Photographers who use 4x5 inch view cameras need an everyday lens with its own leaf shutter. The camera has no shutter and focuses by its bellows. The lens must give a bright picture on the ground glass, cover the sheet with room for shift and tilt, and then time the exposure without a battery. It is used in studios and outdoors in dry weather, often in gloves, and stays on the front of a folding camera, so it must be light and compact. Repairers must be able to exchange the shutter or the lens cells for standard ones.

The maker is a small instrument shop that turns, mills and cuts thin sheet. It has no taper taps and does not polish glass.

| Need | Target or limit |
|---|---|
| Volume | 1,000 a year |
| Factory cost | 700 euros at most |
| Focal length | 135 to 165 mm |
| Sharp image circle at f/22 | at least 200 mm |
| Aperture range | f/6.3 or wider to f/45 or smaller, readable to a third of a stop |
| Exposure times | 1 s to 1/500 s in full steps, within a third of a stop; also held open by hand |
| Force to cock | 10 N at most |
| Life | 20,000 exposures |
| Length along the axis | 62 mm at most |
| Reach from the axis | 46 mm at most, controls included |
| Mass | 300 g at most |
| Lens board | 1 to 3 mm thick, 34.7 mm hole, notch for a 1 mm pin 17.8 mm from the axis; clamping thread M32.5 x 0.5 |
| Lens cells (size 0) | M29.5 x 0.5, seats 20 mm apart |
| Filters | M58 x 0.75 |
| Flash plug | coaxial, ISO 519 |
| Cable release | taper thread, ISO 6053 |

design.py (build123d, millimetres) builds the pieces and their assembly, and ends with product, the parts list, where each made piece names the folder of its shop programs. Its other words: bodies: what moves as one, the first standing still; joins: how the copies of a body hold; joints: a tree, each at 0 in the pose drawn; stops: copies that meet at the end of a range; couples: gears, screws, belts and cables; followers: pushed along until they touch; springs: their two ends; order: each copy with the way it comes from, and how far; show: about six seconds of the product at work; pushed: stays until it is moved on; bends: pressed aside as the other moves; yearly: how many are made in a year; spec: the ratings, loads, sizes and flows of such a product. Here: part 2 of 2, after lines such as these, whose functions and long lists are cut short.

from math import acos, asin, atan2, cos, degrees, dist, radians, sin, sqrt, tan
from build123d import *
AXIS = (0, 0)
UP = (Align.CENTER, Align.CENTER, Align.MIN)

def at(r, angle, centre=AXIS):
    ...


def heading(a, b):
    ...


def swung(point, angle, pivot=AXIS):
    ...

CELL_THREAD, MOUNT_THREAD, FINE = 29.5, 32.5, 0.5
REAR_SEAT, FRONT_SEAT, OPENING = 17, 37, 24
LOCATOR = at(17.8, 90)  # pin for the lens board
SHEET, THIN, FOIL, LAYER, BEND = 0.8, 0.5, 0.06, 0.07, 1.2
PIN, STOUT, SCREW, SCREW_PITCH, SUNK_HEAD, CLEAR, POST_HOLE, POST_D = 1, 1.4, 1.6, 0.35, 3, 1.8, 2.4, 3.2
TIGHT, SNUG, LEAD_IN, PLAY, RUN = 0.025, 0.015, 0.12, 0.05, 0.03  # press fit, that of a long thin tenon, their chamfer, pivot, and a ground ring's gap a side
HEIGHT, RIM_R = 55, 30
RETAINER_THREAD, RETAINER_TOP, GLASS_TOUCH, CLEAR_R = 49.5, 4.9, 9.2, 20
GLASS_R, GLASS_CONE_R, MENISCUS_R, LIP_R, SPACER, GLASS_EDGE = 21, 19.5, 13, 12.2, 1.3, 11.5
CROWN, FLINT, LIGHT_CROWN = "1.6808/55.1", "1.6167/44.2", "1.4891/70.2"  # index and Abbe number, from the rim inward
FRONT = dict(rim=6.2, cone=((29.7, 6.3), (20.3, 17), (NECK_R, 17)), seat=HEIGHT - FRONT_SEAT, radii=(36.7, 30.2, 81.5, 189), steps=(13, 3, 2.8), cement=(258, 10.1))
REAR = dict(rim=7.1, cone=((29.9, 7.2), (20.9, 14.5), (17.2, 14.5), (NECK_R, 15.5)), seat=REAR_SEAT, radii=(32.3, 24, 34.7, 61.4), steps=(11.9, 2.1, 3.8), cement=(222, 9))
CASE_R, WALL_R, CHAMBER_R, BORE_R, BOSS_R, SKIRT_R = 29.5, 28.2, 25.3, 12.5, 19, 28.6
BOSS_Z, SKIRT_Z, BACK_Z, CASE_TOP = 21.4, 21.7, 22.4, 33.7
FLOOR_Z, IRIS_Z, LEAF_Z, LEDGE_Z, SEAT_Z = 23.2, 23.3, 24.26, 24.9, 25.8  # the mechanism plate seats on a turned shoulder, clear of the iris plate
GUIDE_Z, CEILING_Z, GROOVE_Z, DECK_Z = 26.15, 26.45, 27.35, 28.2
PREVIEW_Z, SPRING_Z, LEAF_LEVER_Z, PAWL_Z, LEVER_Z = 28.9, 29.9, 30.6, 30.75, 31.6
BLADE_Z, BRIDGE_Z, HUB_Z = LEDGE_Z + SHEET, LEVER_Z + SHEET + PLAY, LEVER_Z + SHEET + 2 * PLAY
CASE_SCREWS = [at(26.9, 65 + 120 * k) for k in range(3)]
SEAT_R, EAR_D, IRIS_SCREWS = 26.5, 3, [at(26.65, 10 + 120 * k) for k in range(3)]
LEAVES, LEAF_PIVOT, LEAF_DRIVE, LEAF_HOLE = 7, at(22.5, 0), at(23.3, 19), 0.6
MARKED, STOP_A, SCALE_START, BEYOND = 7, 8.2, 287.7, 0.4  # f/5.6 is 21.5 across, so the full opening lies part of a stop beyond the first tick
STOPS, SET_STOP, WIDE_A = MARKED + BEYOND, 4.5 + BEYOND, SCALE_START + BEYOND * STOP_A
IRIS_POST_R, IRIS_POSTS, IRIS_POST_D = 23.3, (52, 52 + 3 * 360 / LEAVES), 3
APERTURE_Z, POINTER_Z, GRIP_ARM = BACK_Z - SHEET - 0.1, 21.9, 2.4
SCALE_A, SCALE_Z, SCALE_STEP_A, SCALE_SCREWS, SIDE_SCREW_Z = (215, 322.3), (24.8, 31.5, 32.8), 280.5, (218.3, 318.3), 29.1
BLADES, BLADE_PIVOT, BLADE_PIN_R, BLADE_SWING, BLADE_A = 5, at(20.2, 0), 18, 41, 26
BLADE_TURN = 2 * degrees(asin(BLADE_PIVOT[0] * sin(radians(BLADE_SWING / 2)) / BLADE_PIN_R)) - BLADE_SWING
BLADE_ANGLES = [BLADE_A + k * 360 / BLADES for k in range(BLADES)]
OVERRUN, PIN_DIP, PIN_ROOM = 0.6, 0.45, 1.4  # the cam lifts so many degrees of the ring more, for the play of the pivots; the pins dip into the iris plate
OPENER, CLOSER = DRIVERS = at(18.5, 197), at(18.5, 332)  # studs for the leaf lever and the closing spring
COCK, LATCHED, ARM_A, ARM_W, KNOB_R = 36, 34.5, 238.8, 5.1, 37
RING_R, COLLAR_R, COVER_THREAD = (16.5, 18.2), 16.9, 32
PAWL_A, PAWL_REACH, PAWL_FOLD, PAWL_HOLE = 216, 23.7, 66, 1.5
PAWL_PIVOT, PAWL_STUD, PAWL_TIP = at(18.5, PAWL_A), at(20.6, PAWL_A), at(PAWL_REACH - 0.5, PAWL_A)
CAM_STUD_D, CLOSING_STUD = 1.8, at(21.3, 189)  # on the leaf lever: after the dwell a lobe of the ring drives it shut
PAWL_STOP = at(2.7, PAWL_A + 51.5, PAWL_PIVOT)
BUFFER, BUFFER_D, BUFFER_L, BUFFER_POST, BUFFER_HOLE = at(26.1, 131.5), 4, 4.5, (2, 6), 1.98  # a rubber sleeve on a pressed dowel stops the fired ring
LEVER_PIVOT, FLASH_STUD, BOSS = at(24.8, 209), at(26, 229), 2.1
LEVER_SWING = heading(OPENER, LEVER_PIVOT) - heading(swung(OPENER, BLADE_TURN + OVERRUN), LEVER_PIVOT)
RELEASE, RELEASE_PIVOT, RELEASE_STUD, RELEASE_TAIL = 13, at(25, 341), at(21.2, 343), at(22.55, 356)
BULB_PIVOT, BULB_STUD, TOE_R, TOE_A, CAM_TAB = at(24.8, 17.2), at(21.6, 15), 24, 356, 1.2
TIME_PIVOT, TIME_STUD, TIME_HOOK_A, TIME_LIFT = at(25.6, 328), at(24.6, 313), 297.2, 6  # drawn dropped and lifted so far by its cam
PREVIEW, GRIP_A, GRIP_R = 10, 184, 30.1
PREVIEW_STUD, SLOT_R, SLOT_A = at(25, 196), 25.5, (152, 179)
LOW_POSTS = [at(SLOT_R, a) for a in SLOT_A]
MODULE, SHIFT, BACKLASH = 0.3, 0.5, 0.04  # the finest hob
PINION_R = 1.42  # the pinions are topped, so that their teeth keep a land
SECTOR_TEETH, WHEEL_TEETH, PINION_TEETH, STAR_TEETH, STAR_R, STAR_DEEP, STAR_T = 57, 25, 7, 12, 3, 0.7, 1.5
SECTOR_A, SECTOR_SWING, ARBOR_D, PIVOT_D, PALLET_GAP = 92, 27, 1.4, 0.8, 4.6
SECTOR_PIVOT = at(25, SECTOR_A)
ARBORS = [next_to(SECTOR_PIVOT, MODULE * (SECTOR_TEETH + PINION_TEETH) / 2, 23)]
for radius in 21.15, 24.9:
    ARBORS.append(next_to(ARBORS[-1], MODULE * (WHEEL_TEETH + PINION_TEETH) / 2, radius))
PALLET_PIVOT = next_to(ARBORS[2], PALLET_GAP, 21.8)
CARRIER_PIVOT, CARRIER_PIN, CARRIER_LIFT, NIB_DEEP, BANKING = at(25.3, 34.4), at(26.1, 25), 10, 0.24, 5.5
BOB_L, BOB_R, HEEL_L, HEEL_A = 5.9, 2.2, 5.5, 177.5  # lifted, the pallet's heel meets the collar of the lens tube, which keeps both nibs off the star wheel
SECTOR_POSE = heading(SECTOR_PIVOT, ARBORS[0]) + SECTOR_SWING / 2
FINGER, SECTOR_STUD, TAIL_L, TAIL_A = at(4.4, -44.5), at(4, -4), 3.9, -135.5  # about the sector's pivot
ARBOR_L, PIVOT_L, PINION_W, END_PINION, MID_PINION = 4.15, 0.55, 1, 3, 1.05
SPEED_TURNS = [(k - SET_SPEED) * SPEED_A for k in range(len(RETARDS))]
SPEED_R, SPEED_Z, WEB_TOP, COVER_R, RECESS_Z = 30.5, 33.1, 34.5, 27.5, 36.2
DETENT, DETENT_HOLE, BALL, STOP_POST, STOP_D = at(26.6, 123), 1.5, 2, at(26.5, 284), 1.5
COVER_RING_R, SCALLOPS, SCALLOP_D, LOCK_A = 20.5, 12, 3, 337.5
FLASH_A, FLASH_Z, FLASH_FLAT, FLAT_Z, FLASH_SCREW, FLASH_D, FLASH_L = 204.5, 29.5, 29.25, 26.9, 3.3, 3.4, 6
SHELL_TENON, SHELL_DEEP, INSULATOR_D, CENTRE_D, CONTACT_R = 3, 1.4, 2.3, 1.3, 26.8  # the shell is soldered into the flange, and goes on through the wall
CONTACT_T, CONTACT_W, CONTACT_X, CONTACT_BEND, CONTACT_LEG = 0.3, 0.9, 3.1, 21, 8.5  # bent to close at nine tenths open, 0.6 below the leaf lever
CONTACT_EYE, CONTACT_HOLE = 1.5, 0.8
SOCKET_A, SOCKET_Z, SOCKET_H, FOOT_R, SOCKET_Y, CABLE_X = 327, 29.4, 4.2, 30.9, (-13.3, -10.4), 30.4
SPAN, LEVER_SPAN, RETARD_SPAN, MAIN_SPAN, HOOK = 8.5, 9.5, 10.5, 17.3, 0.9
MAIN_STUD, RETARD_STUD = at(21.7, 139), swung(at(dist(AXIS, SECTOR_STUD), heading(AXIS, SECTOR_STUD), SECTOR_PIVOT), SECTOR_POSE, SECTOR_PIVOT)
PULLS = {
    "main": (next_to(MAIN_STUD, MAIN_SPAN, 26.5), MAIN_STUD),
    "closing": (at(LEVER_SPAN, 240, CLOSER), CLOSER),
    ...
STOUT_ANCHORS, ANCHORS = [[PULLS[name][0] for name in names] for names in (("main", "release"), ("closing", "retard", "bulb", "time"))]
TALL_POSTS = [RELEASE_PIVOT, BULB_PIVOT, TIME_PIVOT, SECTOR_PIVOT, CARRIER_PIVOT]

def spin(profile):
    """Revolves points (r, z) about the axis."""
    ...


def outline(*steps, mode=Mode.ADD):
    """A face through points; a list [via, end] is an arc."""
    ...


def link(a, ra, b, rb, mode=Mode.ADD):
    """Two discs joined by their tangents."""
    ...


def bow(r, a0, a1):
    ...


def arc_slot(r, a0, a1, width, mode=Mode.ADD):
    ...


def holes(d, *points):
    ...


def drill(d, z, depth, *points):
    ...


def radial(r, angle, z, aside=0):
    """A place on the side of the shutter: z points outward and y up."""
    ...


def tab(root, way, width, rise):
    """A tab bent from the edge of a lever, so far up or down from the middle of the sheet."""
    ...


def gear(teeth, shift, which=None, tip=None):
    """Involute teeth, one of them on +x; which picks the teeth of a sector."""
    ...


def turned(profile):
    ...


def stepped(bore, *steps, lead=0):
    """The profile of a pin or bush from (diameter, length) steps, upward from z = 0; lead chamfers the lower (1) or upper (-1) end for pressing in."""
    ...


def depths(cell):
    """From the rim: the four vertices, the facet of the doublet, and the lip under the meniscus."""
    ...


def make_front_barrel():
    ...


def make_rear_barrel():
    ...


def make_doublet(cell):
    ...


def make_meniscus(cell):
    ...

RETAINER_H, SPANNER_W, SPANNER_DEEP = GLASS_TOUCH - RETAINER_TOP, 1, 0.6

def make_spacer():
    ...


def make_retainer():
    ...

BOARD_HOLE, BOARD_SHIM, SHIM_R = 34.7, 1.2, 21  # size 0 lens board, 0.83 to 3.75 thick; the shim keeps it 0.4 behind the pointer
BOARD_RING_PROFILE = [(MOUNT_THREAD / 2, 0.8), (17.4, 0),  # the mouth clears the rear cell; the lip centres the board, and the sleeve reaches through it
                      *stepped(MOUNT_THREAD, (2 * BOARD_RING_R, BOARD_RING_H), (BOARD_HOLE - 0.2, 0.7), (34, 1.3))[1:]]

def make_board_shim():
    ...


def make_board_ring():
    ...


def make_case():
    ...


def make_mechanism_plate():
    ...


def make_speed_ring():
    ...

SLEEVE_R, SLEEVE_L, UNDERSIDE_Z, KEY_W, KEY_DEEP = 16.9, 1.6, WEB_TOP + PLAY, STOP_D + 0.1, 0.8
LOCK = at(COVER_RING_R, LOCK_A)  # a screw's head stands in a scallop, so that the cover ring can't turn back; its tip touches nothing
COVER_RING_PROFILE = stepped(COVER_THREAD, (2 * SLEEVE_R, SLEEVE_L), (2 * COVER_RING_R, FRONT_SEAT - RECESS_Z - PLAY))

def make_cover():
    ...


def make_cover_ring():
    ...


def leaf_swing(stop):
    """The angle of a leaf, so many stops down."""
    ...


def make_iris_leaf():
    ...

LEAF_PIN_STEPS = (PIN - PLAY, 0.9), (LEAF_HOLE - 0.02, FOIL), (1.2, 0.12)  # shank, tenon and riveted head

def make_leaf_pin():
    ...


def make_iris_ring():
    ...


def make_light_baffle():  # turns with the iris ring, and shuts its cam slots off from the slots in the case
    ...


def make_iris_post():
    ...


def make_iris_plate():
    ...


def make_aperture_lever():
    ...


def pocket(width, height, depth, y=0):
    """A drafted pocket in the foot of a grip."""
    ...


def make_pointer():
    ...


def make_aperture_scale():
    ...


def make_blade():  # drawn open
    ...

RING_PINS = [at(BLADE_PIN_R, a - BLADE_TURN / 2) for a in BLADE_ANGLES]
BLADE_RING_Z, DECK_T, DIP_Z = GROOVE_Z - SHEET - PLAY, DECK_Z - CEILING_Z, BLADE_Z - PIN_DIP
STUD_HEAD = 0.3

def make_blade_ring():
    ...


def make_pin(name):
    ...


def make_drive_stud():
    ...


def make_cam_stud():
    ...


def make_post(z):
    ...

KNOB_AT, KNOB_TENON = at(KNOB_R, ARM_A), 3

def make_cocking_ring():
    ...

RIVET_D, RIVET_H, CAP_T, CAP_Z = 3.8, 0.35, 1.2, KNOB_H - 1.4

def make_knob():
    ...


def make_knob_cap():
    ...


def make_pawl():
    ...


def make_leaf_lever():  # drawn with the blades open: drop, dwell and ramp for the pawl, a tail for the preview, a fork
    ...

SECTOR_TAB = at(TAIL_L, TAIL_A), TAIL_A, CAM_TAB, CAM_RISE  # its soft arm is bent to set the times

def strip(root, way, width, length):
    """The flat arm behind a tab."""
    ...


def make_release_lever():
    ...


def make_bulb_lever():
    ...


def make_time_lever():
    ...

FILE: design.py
def make_preview_lever():
    with BuildPart() as lever:
        with BuildSketch():
            arc_slot(SLOT_R - 0.2, SLOT_A[0], SLOT_A[1] + PREVIEW, 5)  # slides on two posts
            link(at(SLOT_R - 0.2, SLOT_A[1] + PREVIEW), 2.2, PREVIEW_STUD, 1.3)
            strip(at(GRIP_R + 4, GRIP_A), GRIP_A, GRIP_ARM, 7)
            for a in SLOT_A:
                arc_slot(SLOT_R, a, a + PREVIEW, POST_HOLE + PLAY, Mode.SUBTRACT)
            holes(PIN, PREVIEW_STUD)
        extrude(amount=SHEET)
    return lever.part

def make_preview_grip():
    with BuildPart() as grip:
        with BuildSketch(Plane.XZ) as plan:
            Polygon((-5.3, 0), (5.3, 0), (5.1, 1.5), (2.3, 4.9), (0.7, 8.6), (-0.7, 8.6), (-2.3, 4.9), (-5.1, 1.5), align=None)
            fillet(plan.vertices().filter_by_position(Axis.Y, 1, 9), 0.6)
        extrude(amount=6, both=True)
        with BuildSketch(Plane.YZ):
            Polygon((-4.9, 0), (1.6, 0), (1.45, 8.7), (-4.75, 8.7), align=None)
        extrude(amount=6, both=True, mode=Mode.INTERSECT)
        pocket(GRIP_ARM + 0.3, SHEET + 0.2, 4.1)
        pocket(4, 2, 3.2, -2.7)
    return grip.part


# ---- Retard

def make_sector():
    with BuildPart() as sector:
        with BuildSketch():
            gear(SECTOR_TEETH, -SHIFT, range(-3, 4))
            link(AXIS, BOSS, FINGER, 0.5)
            strip(*SECTOR_TAB[:3], TAIL_L)
            holes(POST_HOLE, AXIS)
            holes(PIN, SECTOR_STUD)
        extrude(amount=SHEET)
        tab(*SECTOR_TAB)
    return sector.part


def pinion_profile(z, d):
    """An arbor with pivots, and a collar of diameter d at height z for the teeth."""
    arbor, pivot = ARBOR_D + TIGHT, (PIVOT_D - PLAY, PIVOT_L)
    return stepped(0, pivot, (arbor, z), (d, PINION_W), (arbor, ARBOR_L - z - PINION_W), pivot)


def make_pinion(z):
    with BuildPart() as pinion:
        spin(pinion_profile(z, 1.5))
        with BuildSketch(Plane.XY.offset(PIVOT_L + z)):
            gear(PINION_TEETH, SHIFT, tip=PINION_R)
        extrude(amount=PINION_W)
    return pinion.part


def make_wheel():
    with BuildPart() as wheel:
        with BuildSketch():
            gear(WHEEL_TEETH, -SHIFT)
            holes(ARBOR_D, AXIS)
        extrude(amount=SHEET)
    return wheel.part


def make_star_wheel():
    with BuildPart() as star:
        with BuildSketch():
            outline(*[at(STAR_R - k % 2 * STAR_DEEP, k * 180 / STAR_TEETH) for k in range(2 * STAR_TEETH)])
            holes(ARBOR_D, AXIS)
        extrude(amount=STAR_T)
    return star.part


def make_pallet():
    """About the star wheel's centre. Its nibs stand two and a half teeth apart, its bob sets the beat, and it banks on the carrier's post."""
    span, pivot = 2.5 * 180 / STAR_TEETH, (PALLET_GAP, 0)
    way = heading(PALLET_PIVOT, CARRIER_PIVOT) - heading(ARBORS[2], PALLET_PIVOT)
    with BuildPart() as pallet:
        with BuildSketch():
            outline(at(STAR_R - NIB_DEEP, -span), *bow(STAR_R + 0.35, 6 - span, span - 6), at(STAR_R - NIB_DEEP, span), at(STAR_R + 0.6, span + 8), at(5.4, way + 39, pivot),
                    at(5.4, way + 20, pivot), at(5.4, way - 30, pivot), (PALLET_GAP + 0.7, -1.4), at(STAR_R + 0.6, -span - 8))
            link((PALLET_GAP + 0.3, 0), 1.5, at(BOB_L, way - 47, pivot), BOB_R)
            link(pivot, 1.2, at(HEEL_L, way + HEEL_A, pivot), 0.6)
            post = [at(dist(PALLET_PIVOT, CARRIER_PIVOT), way + side * BANKING, pivot) for side in (-1, 1)]
            link(post[0], POST_D / 2 + 0.15, post[1], POST_D / 2 + 0.15, Mode.SUBTRACT)
            holes(PAWL_HOLE, pivot)
        extrude(amount=SHEET)
    return pallet.part


def make_pallet_carrier():
    with BuildPart() as carrier:
        with BuildSketch():
            link(CARRIER_PIVOT, BOSS, PALLET_PIVOT, 1.3)
            link(CARRIER_PIVOT, 0.7, CARRIER_PIN, 0.7)  # this neck is bent to set the pallet's depth
            with Locations(CARRIER_PIN):
                Circle(1.1)
            holes(POST_HOLE, CARRIER_PIVOT)
            holes(PIN, PALLET_PIVOT, CARRIER_PIN)
        extrude(amount=SHEET)
    return carrier.part


def make_bridge():
    chain = [SECTOR_PIVOT, *ARBORS, CARRIER_PIVOT]
    with BuildPart() as bridge:
        with BuildSketch():
            for a, b in zip(chain, chain[1:]):
                link(a, 1.6, b, 1.6)
            holes(SCREW + PLAY, SECTOR_PIVOT, CARRIER_PIVOT)
            holes(PIVOT_D, *ARBORS)
        extrude(amount=THIN)
    return bridge.part


DETENT_FLOOR, BALL_Z = DECK_Z + 0.4, CASE_TOP - sqrt(BALL**2 - DETENT_HOLE**2) / 2
DETENT_OUTSIDE = stepped(0, (2 + TIGHT, DECK_T), (3, CASE_TOP - 0.1 - DECK_Z), lead=1)[:-1]
DETENT_PROFILE = [*DETENT_OUTSIDE, (BALL / 2 + PLAY, DETENT_OUTSIDE[-1][1]), (BALL / 2 + PLAY, DETENT_FLOOR - CEILING_Z), (0, DETENT_FLOOR - CEILING_Z)]


def make_detent_tube():
    return turned(DETENT_PROFILE)


def make_buffer():
    return turned(stepped(BUFFER_POST[0], (BUFFER_D, BUFFER_L)))


COILS = {
    "Mainspring": (0.4, 3.3, MAIN_SPAN - 2 * HOOK),
    "Inner mainspring": (0.32, 2.4, MAIN_SPAN - 2 * HOOK),
    "Closing spring": (0.3, 2.4, LEVER_SPAN - 2 * HOOK),
    "Lever spring": (0.4, 2.4, LEVER_SPAN - 2 * HOOK),
    "Retard spring": (0.22, 1.6, RETARD_SPAN - 2 * HOOK),
    "Light spring": (0.15, 1.4, SPAN - 2 * HOOK),
    "Detent spring": (0.3, 1.9, BALL_Z - sqrt(BALL**2 - 1.3**2) / 2 - DETENT_FLOOR),
}


def make_spring(name):
    wire, outer, length = COILS[name]
    return turned(stepped(outer - 2 * wire, (outer, length)))


# ---- Sockets and screws

CABLE_THREAD, CABLE_MOUTH = 3, 3.3  # the 28 degree taper thread of ISO 6053 needs a tap that the shop lacks, and is cut straight


def socket_plan():
    front, back = SOCKET_Y
    heel = at(2.1, SOCKET_A - 90, at(FOOT_R, SOCKET_A))
    corner = heel[0] + (front - heel[1]) / tan(radians(SOCKET_A + 90)), front
    with BuildSketch() as plan:
        outline(heel, corner, (32.9, front), (33.2, back), *bow(CASE_R, 360 + degrees(asin(back / CASE_R)), SOCKET_A - 4.1))
        fillet(plan.vertices().sort_by_distance((*corner, 0))[0], 1.1)
    return plan.sketch


def make_cable_socket():
    with BuildPart() as socket:
        extrude(Pos(Z=-SOCKET_H / 2) * socket_plan(), SOCKET_H, dir=(0, 0, 1))
        with Locations(Location((CABLE_X, SOCKET_Y[0], 0), (90, 0, 0))):
            CounterSinkHole(CABLE_THREAD / 2, CABLE_MOUTH / 2, 4, 90)
        with Locations(radial(FOOT_R, SOCKET_A, 0)):
            CounterSinkHole(CLEAR / 2, SUNK_HEAD / 2, 2, 90)
    return socket.part


def make_flash_flange():
    with BuildPart() as flange:
        with BuildSketch():
            for side in -1, 1:
                link(AXIS, 2.4, (side * FLASH_SCREW, 0), 1.9)
            holes(SHELL_TENON, AXIS)
            holes(CLEAR, (-FLASH_SCREW, 0), (FLASH_SCREW, 0))
        extrude(amount=SHEET)
    return flange.part


FLASH_TIP = FLASH_FLAT + SHEET + FLASH_L

SHELL_PROFILE = stepped(INSULATOR_D, (SHELL_TENON - 0.04, SHELL_DEEP + SHEET), (3.55, 1), (FLASH_D - 0.2, 0.5), (FLASH_D, FLASH_L - 1.5))  # coaxial flash socket, ISO 519
INSULATOR_PROFILE = stepped(CENTRE_D, (INSULATOR_D - PLAY, FLASH_TIP - CONTACT_R - CONTACT_T - 0.3))
CENTRE_L = FLASH_TIP - CONTACT_R - 0.1  # the collar takes the plug's push, the soldered contact its pull
CENTRE_OUTSIDE = stepped(0, (CONTACT_HOLE - PLAY, CONTACT_T), (CENTRE_D - PLAY, CENTRE_L - CONTACT_T - 0.2), (1.6, 0.2))[:-1]
CENTRE_PROFILE = [*CENTRE_OUTSIDE, (0.3, CENTRE_L), (0.3, CENTRE_L - 3), (0, CENTRE_L - 3)]


def make_flash_shell():
    return turned(SHELL_PROFILE)

def make_insulator():
    return turned(INSULATOR_PROFILE)


def make_centre_pin():
    return turned(CENTRE_PROFILE)


def make_flash_contact():
    centre, end = (CONTACT_X, -1), 90 - CONTACT_BEND
    inner, outer = at(1, end, centre), at(1 + CONTACT_T, end, centre)
    with BuildPart() as strip:
        with BuildSketch(Plane.XZ):
            outline(AXIS, (CONTACT_X, 0), [at(1, end + 10, centre), inner], at(CONTACT_LEG, -CONTACT_BEND, inner), at(CONTACT_LEG, -CONTACT_BEND, outer),
                    outer, [at(1 + CONTACT_T, end + 10, centre), (CONTACT_X, CONTACT_T)], (0, CONTACT_T))
        extrude(amount=CONTACT_W / 2, both=True)
        Cylinder(CONTACT_EYE / 2, CONTACT_T, align=UP)
        drill(CONTACT_HOLE, CONTACT_T, CONTACT_T, AXIS)
    return strip.part


def make_screw(length, sunk=False):
    """A slotted camera screw, M1.6, with the flat pan head of JCIS 10-70 type 2."""
    head = [(SCREW / 2, -0.7), (SUNK_HEAD / 2, 0), (0, 0)] if sunk else [(SCREW / 2, 0), (1.4, 0), (1.4, 0.35), (1.1, 0.5), (0, 0.5)]
    with BuildPart() as screw:
        spin([(0, -length), (SCREW / 2, -length), *head])
        with Locations((0, 0, head[-1][1])):
            Box(4, 0.35, 0.6, rotation=(0, 0, 50), mode=Mode.SUBTRACT)
    return screw.part


def make_dowel(d, length):
    return turned(stepped(0, (d, length)))


def make_ball():
    with BuildPart() as ball:
        Sphere(BALL / 2)
    return ball.part


def on(point, z, angle=0):
    return Location((*point, z), angle)


def under(point, z):
    return Location((*point, z), (180, 0, 0))


def about(pivot, angle, z):
    return on(pivot, z, angle) * Pos(-pivot[0], -pivot[1])


def hooked(name):
    anchor, stud = PULLS[name]
    return Plane((*at(HOOK, heading(anchor, stud), anchor), SPRING_Z), z_dir=(*at(1, heading(anchor, stud)), 0)).location


if __name__ == "__main__":
    cells = [(under(AXIS, HEIGHT), FRONT), (Location(), REAR)]
    (front, _), (rear, _) = cells
    iris = -SET_STOP * STOP_A
    leaves = [Rot(Z=k * 360 / LEAVES) * about(LEAF_PIVOT, leaf_swing(SET_STOP), LEAF_Z + k * LAYER) for k in range(LEAVES)]
    leaf_pins = [leaf * pin for leaf in leaves for pin in (under(LEAF_PIVOT, FOIL + LEAF_PIN_STEPS[0][1]), on(LEAF_DRIVE, -LEAF_PIN_STEPS[0][1]))]
    lever = about(LEVER_PIVOT, LEVER_SWING, LEAF_LEVER_Z)
    time = about(TIME_PIVOT, TIME_LIFT, LEVER_Z)
    sector = on(SECTOR_PIVOT, LEVER_Z, SECTOR_POSE)
    ways = [heading(a, b) for a, b in zip([SECTOR_PIVOT, *ARBORS], [*ARBORS, PALLET_PIVOT])]
    mesh, arbor_z = 180 + 180 / PINION_TEETH, DECK_Z - PIVOT_L + PLAY
    flash = radial(0, FLASH_A, FLASH_Z)
    retainer, spacer, leaf, leaf_pin, blade = make_retainer(), make_spacer(), make_iris_leaf(), make_leaf_pin(), make_blade()
    stud, long_pin, cam_stud, screw = make_pin("Spring stud"), make_pin("Long pin"), make_cam_stud(), make_screw(2.5)
    end_pinion, wheel = make_pinion(END_PINION), make_wheel()
    assembly = Compound(children=[
        Location() * make_case(),  # Case-1
        Location() * make_mechanism_plate(),  # Mechanism plate-1
        front * make_front_barrel(),  # Front barrel-1
        rear * make_rear_barrel(),  # Rear barrel-1
        front * make_doublet(FRONT),  # Front doublet-1
        rear * make_doublet(REAR),  # Rear doublet-1
        front * make_meniscus(FRONT),  # Front meniscus-1
        rear * make_meniscus(REAR),  # Rear meniscus-1
        *[place * Pos(Z=depths(cell)[4]) * spacer for place, cell in cells],  # Spacer
        *[place * under(AXIS, GLASS_TOUCH) * Rot(Z=134) * retainer for place, _ in cells],  # Retainer
        on(AXIS, REAR_SEAT) * make_board_ring(),  # Board ring-1
        on(AXIS, BOSS_Z - BOARD_SHIM) * make_board_shim(),  # Board shim-1
        under(LOCATOR, BOSS_Z + DECK_T) * make_pin("Locating pin"),  # Locating pin-1
        Location() * make_speed_ring(),  # Speed ring-1
        Location() * make_cover(),  # Cover-1
        on(AXIS, RECESS_Z - SLEEVE_L, LOCK_A) * make_cover_ring(),  # Cover ring-1
        on(AXIS, FLOOR_Z, iris) * make_light_baffle(),  # Light baffle-1
        on(AXIS, IRIS_Z, iris) * make_iris_ring(),  # Iris ring-1
        *[on(at(IRIS_POST_R, a + iris), APERTURE_Z + SHEET) * make_iris_post() for a in IRIS_POSTS],  # Iris post
        *[place * leaf for place in leaves],  # Iris leaf
        *[place * leaf_pin for place in leaf_pins],  # Leaf pin
        on(AXIS, LEDGE_Z) * make_iris_plate(),  # Iris plate-1
        on(AXIS, APERTURE_Z, iris) * make_aperture_lever(),  # Aperture lever-1
        radial(CASE_R + THIN + 0.15, WIDE_A + iris, POINTER_Z) * make_pointer(),  # Pointer-1
        Location() * make_aperture_scale(),  # Aperture scale-1
        *[Rot(Z=a) * about(BLADE_PIVOT, BLADE_SWING, BLADE_Z + 0.02 + k * LAYER) * blade for k, a in enumerate(BLADE_ANGLES)],  # Blade
        on(AXIS, BLADE_RING_Z) * make_blade_ring(),  # Blade ring-1
        *[under(p, BLADE_RING_Z + SHEET) * make_pin("Short pin") for p in RING_PINS],  # Short pin
        *[under(swung(BLADE_PIVOT, a), DECK_Z) * make_pin("Blade pivot") for a in BLADE_ANGLES],  # Blade pivot
        *[on(p, BLADE_RING_Z - STUD_HEAD) * make_drive_stud() for p in DRIVERS],  # Drive stud
        on(AXIS, LEVER_Z) * make_cocking_ring(),  # Cocking ring-1
        on(KNOB_AT, LEVER_Z + SHEET) * make_knob(),  # Knob-1
        on(KNOB_AT, LEVER_Z + SHEET + CAP_Z) * make_knob_cap(),  # Knob cap-1
        on(AXIS, PAWL_Z) * make_pawl(),  # Pawl-1
        *[under(p, LEVER_Z + SHEET) * make_pin("Pawl pin") for p in (PAWL_PIVOT, PALLET_PIVOT)],  # Pawl pin
        lever * make_leaf_lever(),  # Leaf lever-1
        lever * on(CLOSING_STUD, -STUD_HEAD) * cam_stud,  # Cam stud-1
        under(PAWL_STOP, LEVER_Z + SHEET + STUD_HEAD) * cam_stud,  # Cam stud-2
        lever * under(FLASH_STUD, SHEET) * long_pin,  # Long pin-1
        on(CARRIER_PIN, LEVER_Z) * long_pin,  # Long pin-2
        on(AXIS, LEVER_Z) * make_release_lever(),  # Release lever-1
        on(AXIS, LEVER_Z) * make_bulb_lever(),  # Bulb lever-1
        time * make_time_lever(),  # Time lever-1
        on(AXIS, PREVIEW_Z) * make_preview_lever(),  # Preview lever-1
        radial(GRIP_R, GRIP_A, PREVIEW_Z + SHEET / 2) * make_preview_grip(),  # Preview grip-1
        *[on(p, CEILING_Z) * make_post(LEVER_Z) for p in TALL_POSTS],  # Tall post
        on(LEVER_PIVOT, CEILING_Z) * make_post(LEAF_LEVER_Z),  # Middle post-1
        *[on(p, CEILING_Z) * make_post(PREVIEW_Z) for p in LOW_POSTS],  # Low post
        *[on(p, DECK_Z - SHEET) * stud for p in ANCHORS],  # Spring stud
        *[under(p, LEVER_Z + SHEET) * stud for p in (PULLS["pawl"][0], BULB_STUD, RETARD_STUD)],  # Spring stud
        time * under(TIME_STUD, SHEET) * stud,  # Spring stud-8
        under(PAWL_STUD, PAWL_Z + SHEET) * stud,  # Spring stud-9
        on(PREVIEW_STUD, PREVIEW_Z) * stud,  # Spring stud-10
        *[on(p, CEILING_Z) * make_pin("Anchor stud") for p in STOUT_ANCHORS],  # Anchor stud
        *[under(p, LEVER_Z + SHEET) * make_pin("Main stud") for p in (MAIN_STUD, RELEASE_STUD)],  # Main stud
        on(BUFFER, CEILING_Z) * make_dowel(*BUFFER_POST),  # Buffer post-1
        on(BUFFER, DECK_Z) * make_buffer(),  # Buffer-1
        sector * make_sector(),  # Sector-1
        on(ARBORS[0], arbor_z, ways[0] + mesh - SECTOR_SWING / 2 * SECTOR_TEETH / PINION_TEETH) * end_pinion,  # End pinion-1
        on(ARBORS[1], arbor_z, ways[1] + mesh) * under(AXIS, ARBOR_L + 2 * PIVOT_L) * end_pinion,  # End pinion-2
        on(ARBORS[2], arbor_z, ways[2] + mesh) * make_pinion(MID_PINION),  # Star pinion-1
        on(ARBORS[0], DECK_Z + 0.25, ways[1]) * wheel,  # Wheel-1
        on(ARBORS[1], arbor_z + PIVOT_L + ARBOR_L - END_PINION, ways[2]) * wheel,  # Wheel-2
        on(ARBORS[2], PAWL_Z + (SHEET - STAR_T) / 2, ways[3]) * make_star_wheel(),  # Star wheel-1
        on(ARBORS[2], PAWL_Z, ways[3]) * make_pallet(),  # Pallet-1
        on(AXIS, LEVER_Z) * make_pallet_carrier(),  # Pallet carrier-1
        on(AXIS, BRIDGE_Z) * make_bridge(),  # Bridge-1
        on(DETENT, CEILING_Z) * make_detent_tube(),  # Detent tube-1
        on(DETENT, DETENT_FLOOR) * make_spring("Detent spring"),  # Detent spring-1
        on(DETENT, BALL_Z) * make_ball(),  # Detent ball-1
        hooked("main") * make_spring("Mainspring"),  # Mainspring-1
        hooked("main") * make_spring("Inner mainspring"),  # Inner mainspring-1
        hooked("retard") * make_spring("Retard spring"),  # Retard spring-1
        hooked("closing") * make_spring("Closing spring"),  # Closing spring-1
        hooked("release") * make_spring("Lever spring"),  # Lever spring-1
        *[hooked(name) * make_spring("Light spring") for name in ("bulb", "pawl", "time")],  # Light spring
        on(AXIS, SOCKET_Z) * make_cable_socket(),  # Cable socket-1
        flash * Pos(Z=FLASH_FLAT) * make_flash_flange(),  # Flash flange-1
        flash * Pos(Z=FLASH_FLAT - SHELL_DEEP) * make_flash_shell(),  # Flash shell-1
        flash * Pos(Z=CONTACT_R + CONTACT_T) * make_insulator(),  # Insulator-1
        flash * Pos(Z=CONTACT_R) * make_centre_pin(),  # Centre pin-1
        flash * Pos(Z=CONTACT_R) * make_flash_contact(),  # Flash contact-1
        *[on(p, BRIDGE_Z) * screw for p in TALL_POSTS[:3]],  # Screw
        *[on(p, BRIDGE_Z + THIN) * screw for p in TALL_POSTS[3:]],  # Screw
        *[on(p, PREVIEW_Z + SHEET + PLAY) * screw for p in LOW_POSTS],  # Screw
        *[under(at(IRIS_POST_R, a + iris), APERTURE_Z) * screw for a in IRIS_POSTS],  # Screw
        *[flash * Pos(side * FLASH_SCREW, 0, FLASH_FLAT + SHEET) * screw for side in (-1, 1)],  # Screw
        on(LEVER_PIVOT, LEAF_LEVER_Z + SHEET + PLAY) * screw,  # Screw-12
        *[on(p, BLADE_Z) * screw for p in IRIS_SCREWS],  # Screw
        *[radial(CASE_R + THIN, a, SIDE_SCREW_Z) * make_screw(2) for a in SCALE_SCREWS],  # Scale screw
        *[under(p, BACK_Z) * make_screw(5) for p in CASE_SCREWS],  # Case screw
        radial(FOOT_R, SOCKET_A, SOCKET_Z) * make_screw(3, sunk=True),  # Socket screw-1
        on(LOCK, RECESS_Z) * make_screw(1.5),  # Lock screw-1
        on(STOP_POST, CEILING_Z) * make_pin("Stop post"),  # Stop post-1
    ])


def made(material, finish, *names, **more):
    return {name: {"folder": name.lower().replace(" ", "_"), "material": material, "finish": finish, **more} for name in names}


def thread(male, d, start, end, pitch=FINE):
    return {"male": male, "d": d, "pitch": pitch, "from": [0, 0, start], "to": [0, 0, end]}


def bought_screw(length, kind="pan", start=0):
    return {"bought": f"slotted {kind} head camera screw M1.6x{length} with locking patch", "material": "stainless steel 304", "finish": "stainless steel", "threads": [thread(True, SCREW, start, -length, SCREW_PITCH)]}


def glass(name, grams, prescription):
    return {"bought": f"multicoated {name}: {prescription}", "material": "glass", "finish": "clear", "grams": grams}


def cell_glass(end, cell, *grams):
    (a, b, c, d), (doublet, _, meniscus), (cement, crown) = cell["radii"], cell["steps"], cell["cement"]
    return {f"{end} doublet": glass(f"cemented doublet {2 * GLASS_R} mm", grams[0], f"R{a}, {crown} of {CROWN}, R{cement}, {doublet - crown:.1f} of {FLINT}, R{b}"),
            f"{end} meniscus": glass(f"meniscus {2 * MENISCUS_R} mm", grams[1], f"R{c}, {meniscus} of {LIGHT_CROWN}, R{d}")}


def barrel_threads(cell):
    return [thread(True, CELL_THREAD, cell["seat"] + 1.3, depths(cell)[5] + 0.8), thread(False, RETAINER_THREAD, RETAINER_TOP, GLASS_TOUCH - 0.2)]


def copies(name, *numbers):
    return [f"{name}-{n}" for n in numbers]


def hinge(name, point, span=None, base="shutter", **more):
    return {"name": name, "type": "hinge", "on": base, "moves": name, "at": [*point, DECK_Z], "axis": [0, 0, 1], **({"range": span} if span else {}), **more}


def put(*names, way=(0, 0, 1), travel=25):
    return {"put": list(names), "from": list(way), "travel": travel}


def group(name, first, *steps):
    return {"group": name, "steps": [{"put": [first]}, *steps]}


def outward(angle, far=1):
    return *at(far, angle), 0


def pull(copy, name, body, base="shutter"):
    start, end = [[*at(HOOK, heading(a, b), a), SPRING_Z] for a, b in (PULLS[name], PULLS[name][::-1])]
    return {"copy": copy, "from": [base, start], "to": [body, end]}


ALUMINIUM, BRASS, BLACK, DOWN = "aluminium 6061-T6", "brass C360", "black anodised", (0, 0, -1)
EACH_LEAF, EACH_BLADE = range(1, LEAVES + 1), range(1, BLADES + 1)
DECK_PINS = [*copies("Tall post", 1, 2, 3, 4, 5), "Middle post-1", *copies("Low post", 1, 2), *copies("Spring stud", 1, 2, 3, 4), *copies("Anchor stud", 1, 2),
             "Detent tube-1", "Stop post-1", "Buffer post-1"]

PRESSED = {
    "Case-1": ["Locating pin-1"],
    "Mechanism plate-1": [*DECK_PINS, *copies("Blade pivot", *EACH_BLADE)],
    "Buffer post-1": ["Buffer-1"],
    "Iris ring-1": copies("Iris post", 1, 2),
    "Blade ring-1": copies("Short pin", *EACH_BLADE),
    "Cocking ring-1": ["Pawl pin-1", "Spring stud-5", "Main stud-1"],
    "Release lever-1": ["Main stud-2"], "Bulb lever-1": ["Spring stud-6"], "Sector-1": ["Spring stud-7"], "Time lever-1": ["Spring stud-8"],
    "Pawl-1": ["Spring stud-9"], "Leaf lever-1": ["Long pin-1"], "Preview lever-1": ["Spring stud-10"], "Pallet carrier-1": ["Pawl pin-2", "Long pin-2"],
    "End pinion-1": ["Wheel-1"], "End pinion-2": ["Wheel-2"], "Star pinion-1": ["Star wheel-1"],
}

RIVETED = {
    "Blade ring-1": copies("Drive stud", 1, 2), "Cocking ring-1": ["Knob-1", "Cam stud-2"], "Leaf lever-1": ["Cam stud-1"],
    **{f"Iris leaf-{n}": copies("Leaf pin", 2 * n - 1, 2 * n) for n in EACH_LEAF},
}
GLUED = ("Pointer-1", "Aperture lever-1"), ("Preview grip-1", "Preview lever-1"), ("Knob cap-1", "Knob-1"), ("Insulator-1", "Flash shell-1"), ("Centre pin-1", "Insulator-1")


def fitted(name):
    return [name, *PRESSED.get(name, []), *RIVETED.get(name, [])]


def studded(body, name):
    """A lever gets its stud from below, and goes onto its post."""
    return group(body, name, put(*PRESSED[name], way=DOWN)), put(f"@{body}")


product = {
    "name": "Large format lens in a leaf shutter",
    "yearly": 1000,
    "pieces": {
        **made(ALUMINIUM, BLACK, "Spacer", "Speed ring", "Cover"),
        **made(ALUMINIUM, BLACK, "Front barrel", threads=barrel_threads(FRONT)),
        **made(ALUMINIUM, BLACK, "Rear barrel", threads=barrel_threads(REAR)),
        **made(ALUMINIUM, BLACK, "Retainer", threads=[thread(True, RETAINER_THREAD, 0, RETAINER_H)]),
        # Threads, fits and screw seats are masked: the flash current returns from the leaf lever through post, plate, screws and case to the socket's shell.
        **made(ALUMINIUM, BLACK, "Case", threads=[thread(False, CELL_THREAD, REAR_SEAT, FLOOR_Z), thread(True, MOUNT_THREAD, REAR_SEAT, BOSS_Z - 1)]),
        **made(ALUMINIUM, BLACK, "Mechanism plate", threads=[thread(False, CELL_THREAD, 32, FRONT_SEAT), thread(True, COVER_THREAD, 34, FRONT_SEAT)]),
        **made(ALUMINIUM, BLACK, "Board ring", threads=[thread(False, MOUNT_THREAD, BOARD_RING_PROFILE[0][1], BOARD_RING_PROFILE[-1][1])]),
        **made(ALUMINIUM, BLACK, "Cover ring", threads=[thread(False, COVER_THREAD, 0, COVER_RING_PROFILE[-1][1])]),
        **made("aluminium 5052-H32", BLACK, "Aperture scale", "Board shim"),
        # After anodising a laser marks the figures: the stops above the scale's long ticks, the exposure times on the cover's slope.
        **made("aluminium 6063-T6", "aluminium", "Knob", set=True),
        **made("spring steel", "blackened steel", "Iris leaf", "Blade", "Light baffle"),
        **made("spring steel", "blackened steel", "Aperture lever", flexible=True),
        **made("steel DC01", "blackened steel", "Iris ring", "Iris plate"),
        **made("stainless spring steel 301", "stainless steel", "Blade ring", "Cocking ring", "Leaf lever", "Preview lever", "Wheel", "Star wheel", "Pallet"),
        # Cams, catches and the cocking ring's bore get a film of MoS2 grease and the retard's pivots watch oil; blades and iris stay dry.
        **made("case-hardening steel 16MnCr5", "nickel", "Pawl", "Release lever", "Bulb lever", "Time lever", "Sector"),
        **made("stainless steel 420", "stainless steel", "End pinion", "Star pinion"),
        **made("stainless steel 304", "stainless steel", "Pallet carrier"),
        **made("stainless steel 303", "stainless steel", "Long pin", "Locating pin", "Spring stud"),
        **made("alloy steel 42CrMo4", "blackened steel", "Main stud", "Anchor stud", "Short pin", "Blade pivot", "Pawl pin", "Stop post", "Tall post", "Middle post"),
        **made("case-hardening steel 16MnCr5", "blackened steel", "Drive stud", "Cam stud", set=True),  # case-hardened where they work; the tenons stay soft for riveting
        **made("phosphor bronze", "bronze", "Bridge"),  # spring temper
        **made("brass C260", "nickel", "Flash flange"),
        **made("brass C260", "brass", "Leaf pin", set=True),
        **made(BRASS, "brass", "Low post", "Iris post", "Detent tube", "Centre pin"),
        **made(BRASS, "chrome", "Cable socket"),
        **made(BRASS, "nickel", "Flash shell"),
        **made("phosphor bronze", "bronze", "Flash contact", flexible=True),
        **made("ABS", "black plastic", "Pointer", "Preview grip", "Knob cap"),
        **made("TPU", "black rubber", "Buffer"),
        **made("phenolic laminate", "brown plastic", "Insulator"),
        **made("spring steel", "steel", *COILS),
        **cell_glass("Front", FRONT, 40, 3.5), **cell_glass("Rear", REAR, 34, 4),
        "Screw": bought_screw(2.5), "Scale screw": bought_screw(2), "Case screw": bought_screw(5), "Lock screw": bought_screw(1.5), "Socket screw": bought_screw(3, "countersunk", -0.7),
        "Buffer post": {"bought": "ISO2338 2x6"}, "Detent ball": {"bought": "BALL 2"},
    },
    "bodies": {
        "shutter": ["Case-1"],
        "aperture": [*fitted("Iris ring-1"), "Light baffle-1", "Aperture lever-1", "Pointer-1", *copies("Screw", 8, 9)],
        **{f"leaf {n}": fitted(f"Iris leaf-{n}") for n in EACH_LEAF},
        **{f"blade {n}": [f"Blade-{n}"] for n in EACH_BLADE},
        "blade ring": fitted("Blade ring-1"), "cock": [*fitted("Cocking ring-1"), "Knob cap-1"], "pawl": fitted("Pawl-1"), "leaf lever": fitted("Leaf lever-1"),
        "release": fitted("Release lever-1"), "bulb": fitted("Bulb lever-1"), "time": fitted("Time lever-1"), "preview": [*fitted("Preview lever-1"), "Preview grip-1"],
        "sector": fitted("Sector-1"), "first wheel": fitted("End pinion-1"), "second wheel": fitted("End pinion-2"), "star": fitted("Star pinion-1"),
        "carrier": fitted("Pallet carrier-1"), "pallet": ["Pallet-1"], "speed": ["Speed ring-1"], "detent": ["Detent ball-1"],
    },
    "joins": [
        *[[pin, seat, how] for how, seats in (("press", PRESSED), ("stake", RIVETED)) for seat, pins in seats.items() for pin in pins], *[[*pair, "glue"] for pair in GLUED],
        ["Flash shell-1", "Flash flange-1", "solder"], ["Flash contact-1", "Centre pin-1", "solder"],
    ],
    "joints": [
        hinge("aperture", AXIS, [(SET_STOP - STOPS) * STOP_A, SET_STOP * STOP_A], holds_by=["Aperture lever-1", "Case-1"]),
        *[hinge(f"leaf {n}", swung(LEAF_PIVOT, (n - 1) * 360 / LEAVES), [-leaf_swing(SET_STOP), leaf_swing(STOPS) - leaf_swing(SET_STOP)]) for n in EACH_LEAF],
        hinge("speed", AXIS, [SPEED_TURNS[0], SPEED_TURNS[-1]], holds_by=["Detent ball-1", "Speed ring-1"]),
        {"name": "detent", "type": "slide", "on": "shutter", "moves": "detent", "at": [*DETENT, BALL_Z], "axis": [0, 0, 1], "range": [-0.4, 0]},
        hinge("cock", AXIS, [0, COCK], after={"release": RELEASE}),  # the tooth's ramp lifts the latch by itself; only the way back needs the release
        hinge("pawl", PAWL_PIVOT, [-PAWL_FOLD, 0], "cock", after={"cock": LATCHED}),
        hinge("leaf lever", LEVER_PIVOT, [-LEVER_SWING - 0.6, 0]),
        hinge("blade ring", AXIS),  # this, the blades and the wheels turn only as far as their drives take them
        *[hinge(f"blade {n}", swung(BLADE_PIVOT, a)) for n, a in zip(EACH_BLADE, BLADE_ANGLES)],
        hinge("release", RELEASE_PIVOT, [0, RELEASE]),
        hinge("bulb", BULB_PIVOT, [-8.7, 0]),
        hinge("time", TIME_PIVOT, [-TIME_LIFT, 1.8]),
        hinge("preview", AXIS, [-PREVIEW, 0], holds_by=["Spring stud-10", "Leaf lever-1"]),
        hinge("sector", SECTOR_PIVOT, [-SECTOR_SWING, 0.4]),
        *[hinge(name, point) for name, point in zip(("first wheel", "second wheel", "star"), ARBORS)],
        hinge("carrier", CARRIER_PIVOT, [-0.5, CARRIER_LIFT + 0.5]),
        hinge("pallet", PALLET_PIVOT, [-7, 7], "carrier"),
    ],
    "stops": [
        *[{"joint": "aperture", "at": end * STOP_A, "between": ["Iris post-1", "Case-1"]} for end in (SET_STOP - STOPS, SET_STOP)],
        *[{"joint": "speed", "at": SPEED_TURNS[end], "between": ["Speed ring-1", "Stop post-1"]} for end in (0, -1)],
        *[{"joint": "cock", "at": end, "between": ["Cocking ring-1", stop]} for end, stop in ((0, "Buffer-1"), (COCK, "Case-1"))],
        *[{"joint": "preview", "at": end, "between": ["Preview lever-1", post]} for end, post in ((0, "Low post-1"), (-PREVIEW, "Low post-2"))],
        {"joint": "release", "at": RELEASE, "between": ["Release lever-1", "Case-1"]},
        {"joint": "pawl", "at": 0, "between": ["Pawl-1", "Cam stud-2"]},
    ],
    "couples": [  # the first two kinds are pins in slots, whose ratio changes a little along the stroke
        {"follows": "blade ring", "drive": "leaf lever", "ratio": -(BLADE_TURN + OVERRUN) / LEVER_SWING, "between": ["Drive stud-1", "Leaf lever-1"]},
        *[{"follows": f"blade {n}", "drive": "blade ring", "ratio": -BLADE_SWING / BLADE_TURN, "between": [f"Blade-{n}", f"Short pin-{n}"]} for n in EACH_BLADE],
        {"follows": "first wheel", "drive": "sector", "ratio": -SECTOR_TEETH / PINION_TEETH, "between": ["End pinion-1", "Sector-1"]},
        {"follows": "second wheel", "drive": "first wheel", "ratio": -WHEEL_TEETH / PINION_TEETH, "between": ["End pinion-2", "Wheel-1"]},
        {"follows": "star", "drive": "second wheel", "ratio": -WHEEL_TEETH / PINION_TEETH, "between": ["Star pinion-1", "Wheel-2"]},
    ],
    "followers": [
        *[{"joint": f"leaf {n}", "between": [f"Leaf pin-{2 * n}", "Iris ring-1"], "pushed": True} for n in EACH_LEAF],
        {"joint": "leaf lever", "between": ["Leaf lever-1", "Pawl-1", "Spring stud-10"], "toward": 1},
        *[{"joint": name.lower(), "between": [f"{name} lever-1", "Release lever-1", "Speed ring-1", "Cocking ring-1"], "toward": -1} for name in ("Bulb", "Time")],
        {"joint": "sector", "between": ["Sector-1", "Cocking ring-1", "Speed ring-1"], "toward": -1},
        {"joint": "carrier", "between": ["Long pin-2", "Speed ring-1"], "pushed": True},
        {"joint": "pallet", "between": ["Pallet-1", "Star wheel-1", "Mechanism plate-1"], "pushed": True},
        {"joint": "detent", "between": ["Detent ball-1", "Speed ring-1"], "toward": 1},
    ],
    "bends": [["Flash contact-1", "Long pin-1"]],
    "springs": [
        pull("Mainspring-1", "main", "cock"), pull("Inner mainspring-1", "main", "cock"), pull("Closing spring-1", "closing", "blade ring"), pull("Lever spring-1", "release", "release"),
        pull("Retard spring-1", "retard", "sector"), pull("Light spring-1", "bulb", "bulb"), pull("Light spring-2", "pawl", "pawl", "cock"), pull("Light spring-3", "time", "time"),
        {"copy": "Detent spring-1", "from": ["shutter", [*DETENT, DETENT_FLOOR]], "to": ["detent", [*DETENT, DETENT_FLOOR + COILS["Detent spring"][2]]]},
    ],
    "order": [
        # The plate lies on its lens tube, so that the blades lie on it; the case, with its iris screwed shut, goes over them.
        {"put": ["Mechanism plate-1"]}, put(*DECK_PINS), put("Buffer-1"),
        group("blade ring", "Blade ring-1", put(*copies("Short pin", *EACH_BLADE), way=DOWN), put(*copies("Drive stud", 1, 2))),
        put("@blade ring", way=DOWN), put(*copies("Blade pivot", *EACH_BLADE), way=DOWN), *[put(f"Blade-{n}", way=DOWN) for n in reversed(EACH_BLADE)],
        group("iris ring", "Iris ring-1", put(*PRESSED["Iris ring-1"], way=DOWN)),
        group("aperture lever", "Aperture lever-1", put("Pointer-1", way=outward(WIDE_A - SET_STOP * STOP_A))),
        *[group(f"leaf {n}", f"Iris leaf-{n}", put(f"Leaf pin-{2 * n - 1}"), put(f"Leaf pin-{2 * n}", way=DOWN)) for n in EACH_LEAF],
        group("case", "Case-1", put("Locating pin-1", way=DOWN), put("Light baffle-1"), put("@iris ring"),
              put("Aperture scale-1", way=(0, -1, 0)), *[put(f"Scale screw-{n}", way=outward(a)) for n, a in enumerate(SCALE_SCREWS, 1)],
              put("@aperture lever", way=DOWN), put("Screw-8", "Screw-9", way=DOWN),
              *[put(f"@leaf {n}") for n in EACH_LEAF], put("Iris plate-1"), put(*copies("Screw", 13, 14, 15))),
        put("@case", way=DOWN), put(*copies("Case screw", 1, 2, 3), way=DOWN),
        group("flash socket", "Flash flange-1", *[put(name, way=outward(FLASH_A)) for name in ("Flash shell-1", "Insulator-1", "Centre pin-1")]),
        put("@flash socket", way=outward(FLASH_A)), put("Screw-10", "Screw-11", way=outward(FLASH_A)),
        {"put": ["Flash contact-1"], "path": [outward(FLASH_A, -0.35), (0, 0, 25)]},
        group("preview", "Preview lever-1", put("Preview grip-1", way=outward(GRIP_A)), put("Spring stud-10")), put("@preview"), put("Screw-6", "Screw-7"),
        group("leaf lever", "Leaf lever-1", put("Cam stud-1"), put("Long pin-1", way=DOWN)), put("@leaf lever"), put("Screw-12"),
        group("mainsprings", "Mainspring-1", put("Inner mainspring-1", way=outward(heading(*PULLS["main"])))), put("@mainsprings"),
        put("Closing spring-1", "Lever spring-1", "Retard spring-1", "Light spring-1", "Light spring-3"),  # each is hooked on as its lever goes in
        group("first wheel", "End pinion-1", put("Wheel-1", way=DOWN)), group("second wheel", "End pinion-2", put("Wheel-2")), group("star", "Star pinion-1", put("Star wheel-1")),
        put("@first wheel"), put("@second wheel"), put("@star"), *studded("sector", "Sector-1"),
        group("carrier", "Pallet carrier-1", put("Long pin-2"), put("Pallet-1", way=DOWN), put("Pawl pin-2", way=DOWN)), put("@carrier"),
        group("pawl", "Pawl-1", put("Spring stud-9", way=DOWN)),
        group("cocking ring", "Cocking ring-1", put("Knob-1"), put("Knob cap-1"), put("Cam stud-2", "Spring stud-5", "Main stud-1", way=DOWN), put("@pawl", way=DOWN), put("Pawl pin-1", way=DOWN), put("Light spring-2", way=DOWN)),
        put("@cocking ring"), put("Bridge-1"),
        *studded("release", "Release lever-1"), *studded("bulb", "Bulb lever-1"), *studded("time", "Time lever-1"), put(*copies("Screw", 1, 2, 3, 4, 5)),
        put("Cable socket-1", way=outward(SOCKET_A)), put("Socket screw-1", way=outward(SOCKET_A)),
        put("Detent spring-1"), put("Detent ball-1"), put("Speed ring-1"), put("Cover-1"), put("Cover ring-1"), put("Lock screw-1"), put("Board shim-1", way=DOWN), put("Board ring-1", way=DOWN),
        *[step for n, end, way in ((1, "Front", (0, 0, 1)), (2, "Rear", DOWN)) for step in (
            group(f"{end} cell", f"{end} barrel-1", *[put(name, way=way) for name in (f"{end} meniscus-1", f"Spacer-{n}", f"{end} doublet-1", f"Retainer-{n}")]), put(f"@{end} cell", way=way))],
    ],
    "spec": {"size": [None, None, HEIGHT], "grams": 250, "mates": [["Case-1", "M32.5x0.5"], ["Front barrel-1", "M58x0.75"]]},
    "show": [
        {"move": {"preview": -PREVIEW}, "seconds": 0.6},
        {"move": {"aperture": SET_STOP * STOP_A}, "seconds": 0.9},
        {"move": {"aperture": (SET_STOP - BEYOND - 1) * STOP_A, "speed": SPEED_TURNS[2]}, "seconds": 0.6},
        {"move": {"preview": 0}, "seconds": 0.5},
        {"move": {"cock": 7}, "seconds": 0.2, "steady": True},
        {"move": {"cock": 15, "pawl": -45}, "seconds": 0.2, "steady": True},
        {"move": {"cock": 21, "pawl": -PAWL_FOLD}, "seconds": 0.2, "steady": True},
        {"move": {"cock": 33, "release": 10}, "seconds": 0.25, "steady": True},
        {"move": {"cock": COCK, "pawl": 0}, "seconds": 0.15, "steady": True},
        {"move": {"release": 0}, "seconds": 0.1},
        {"move": {"cock": LATCHED}, "seconds": 0.3},
        {"move": {"release": RELEASE}, "seconds": 0.4},
        {"move": {"cock": 17.5}, "seconds": 0.25, "steady": True},
        {"move": {"cock": 10.5}, "seconds": 1, "steady": True},
        {"move": {"cock": 0}, "seconds": 0.2, "steady": True},
        {"move": {"release": 0}, "seconds": 0.3},
    ],
}
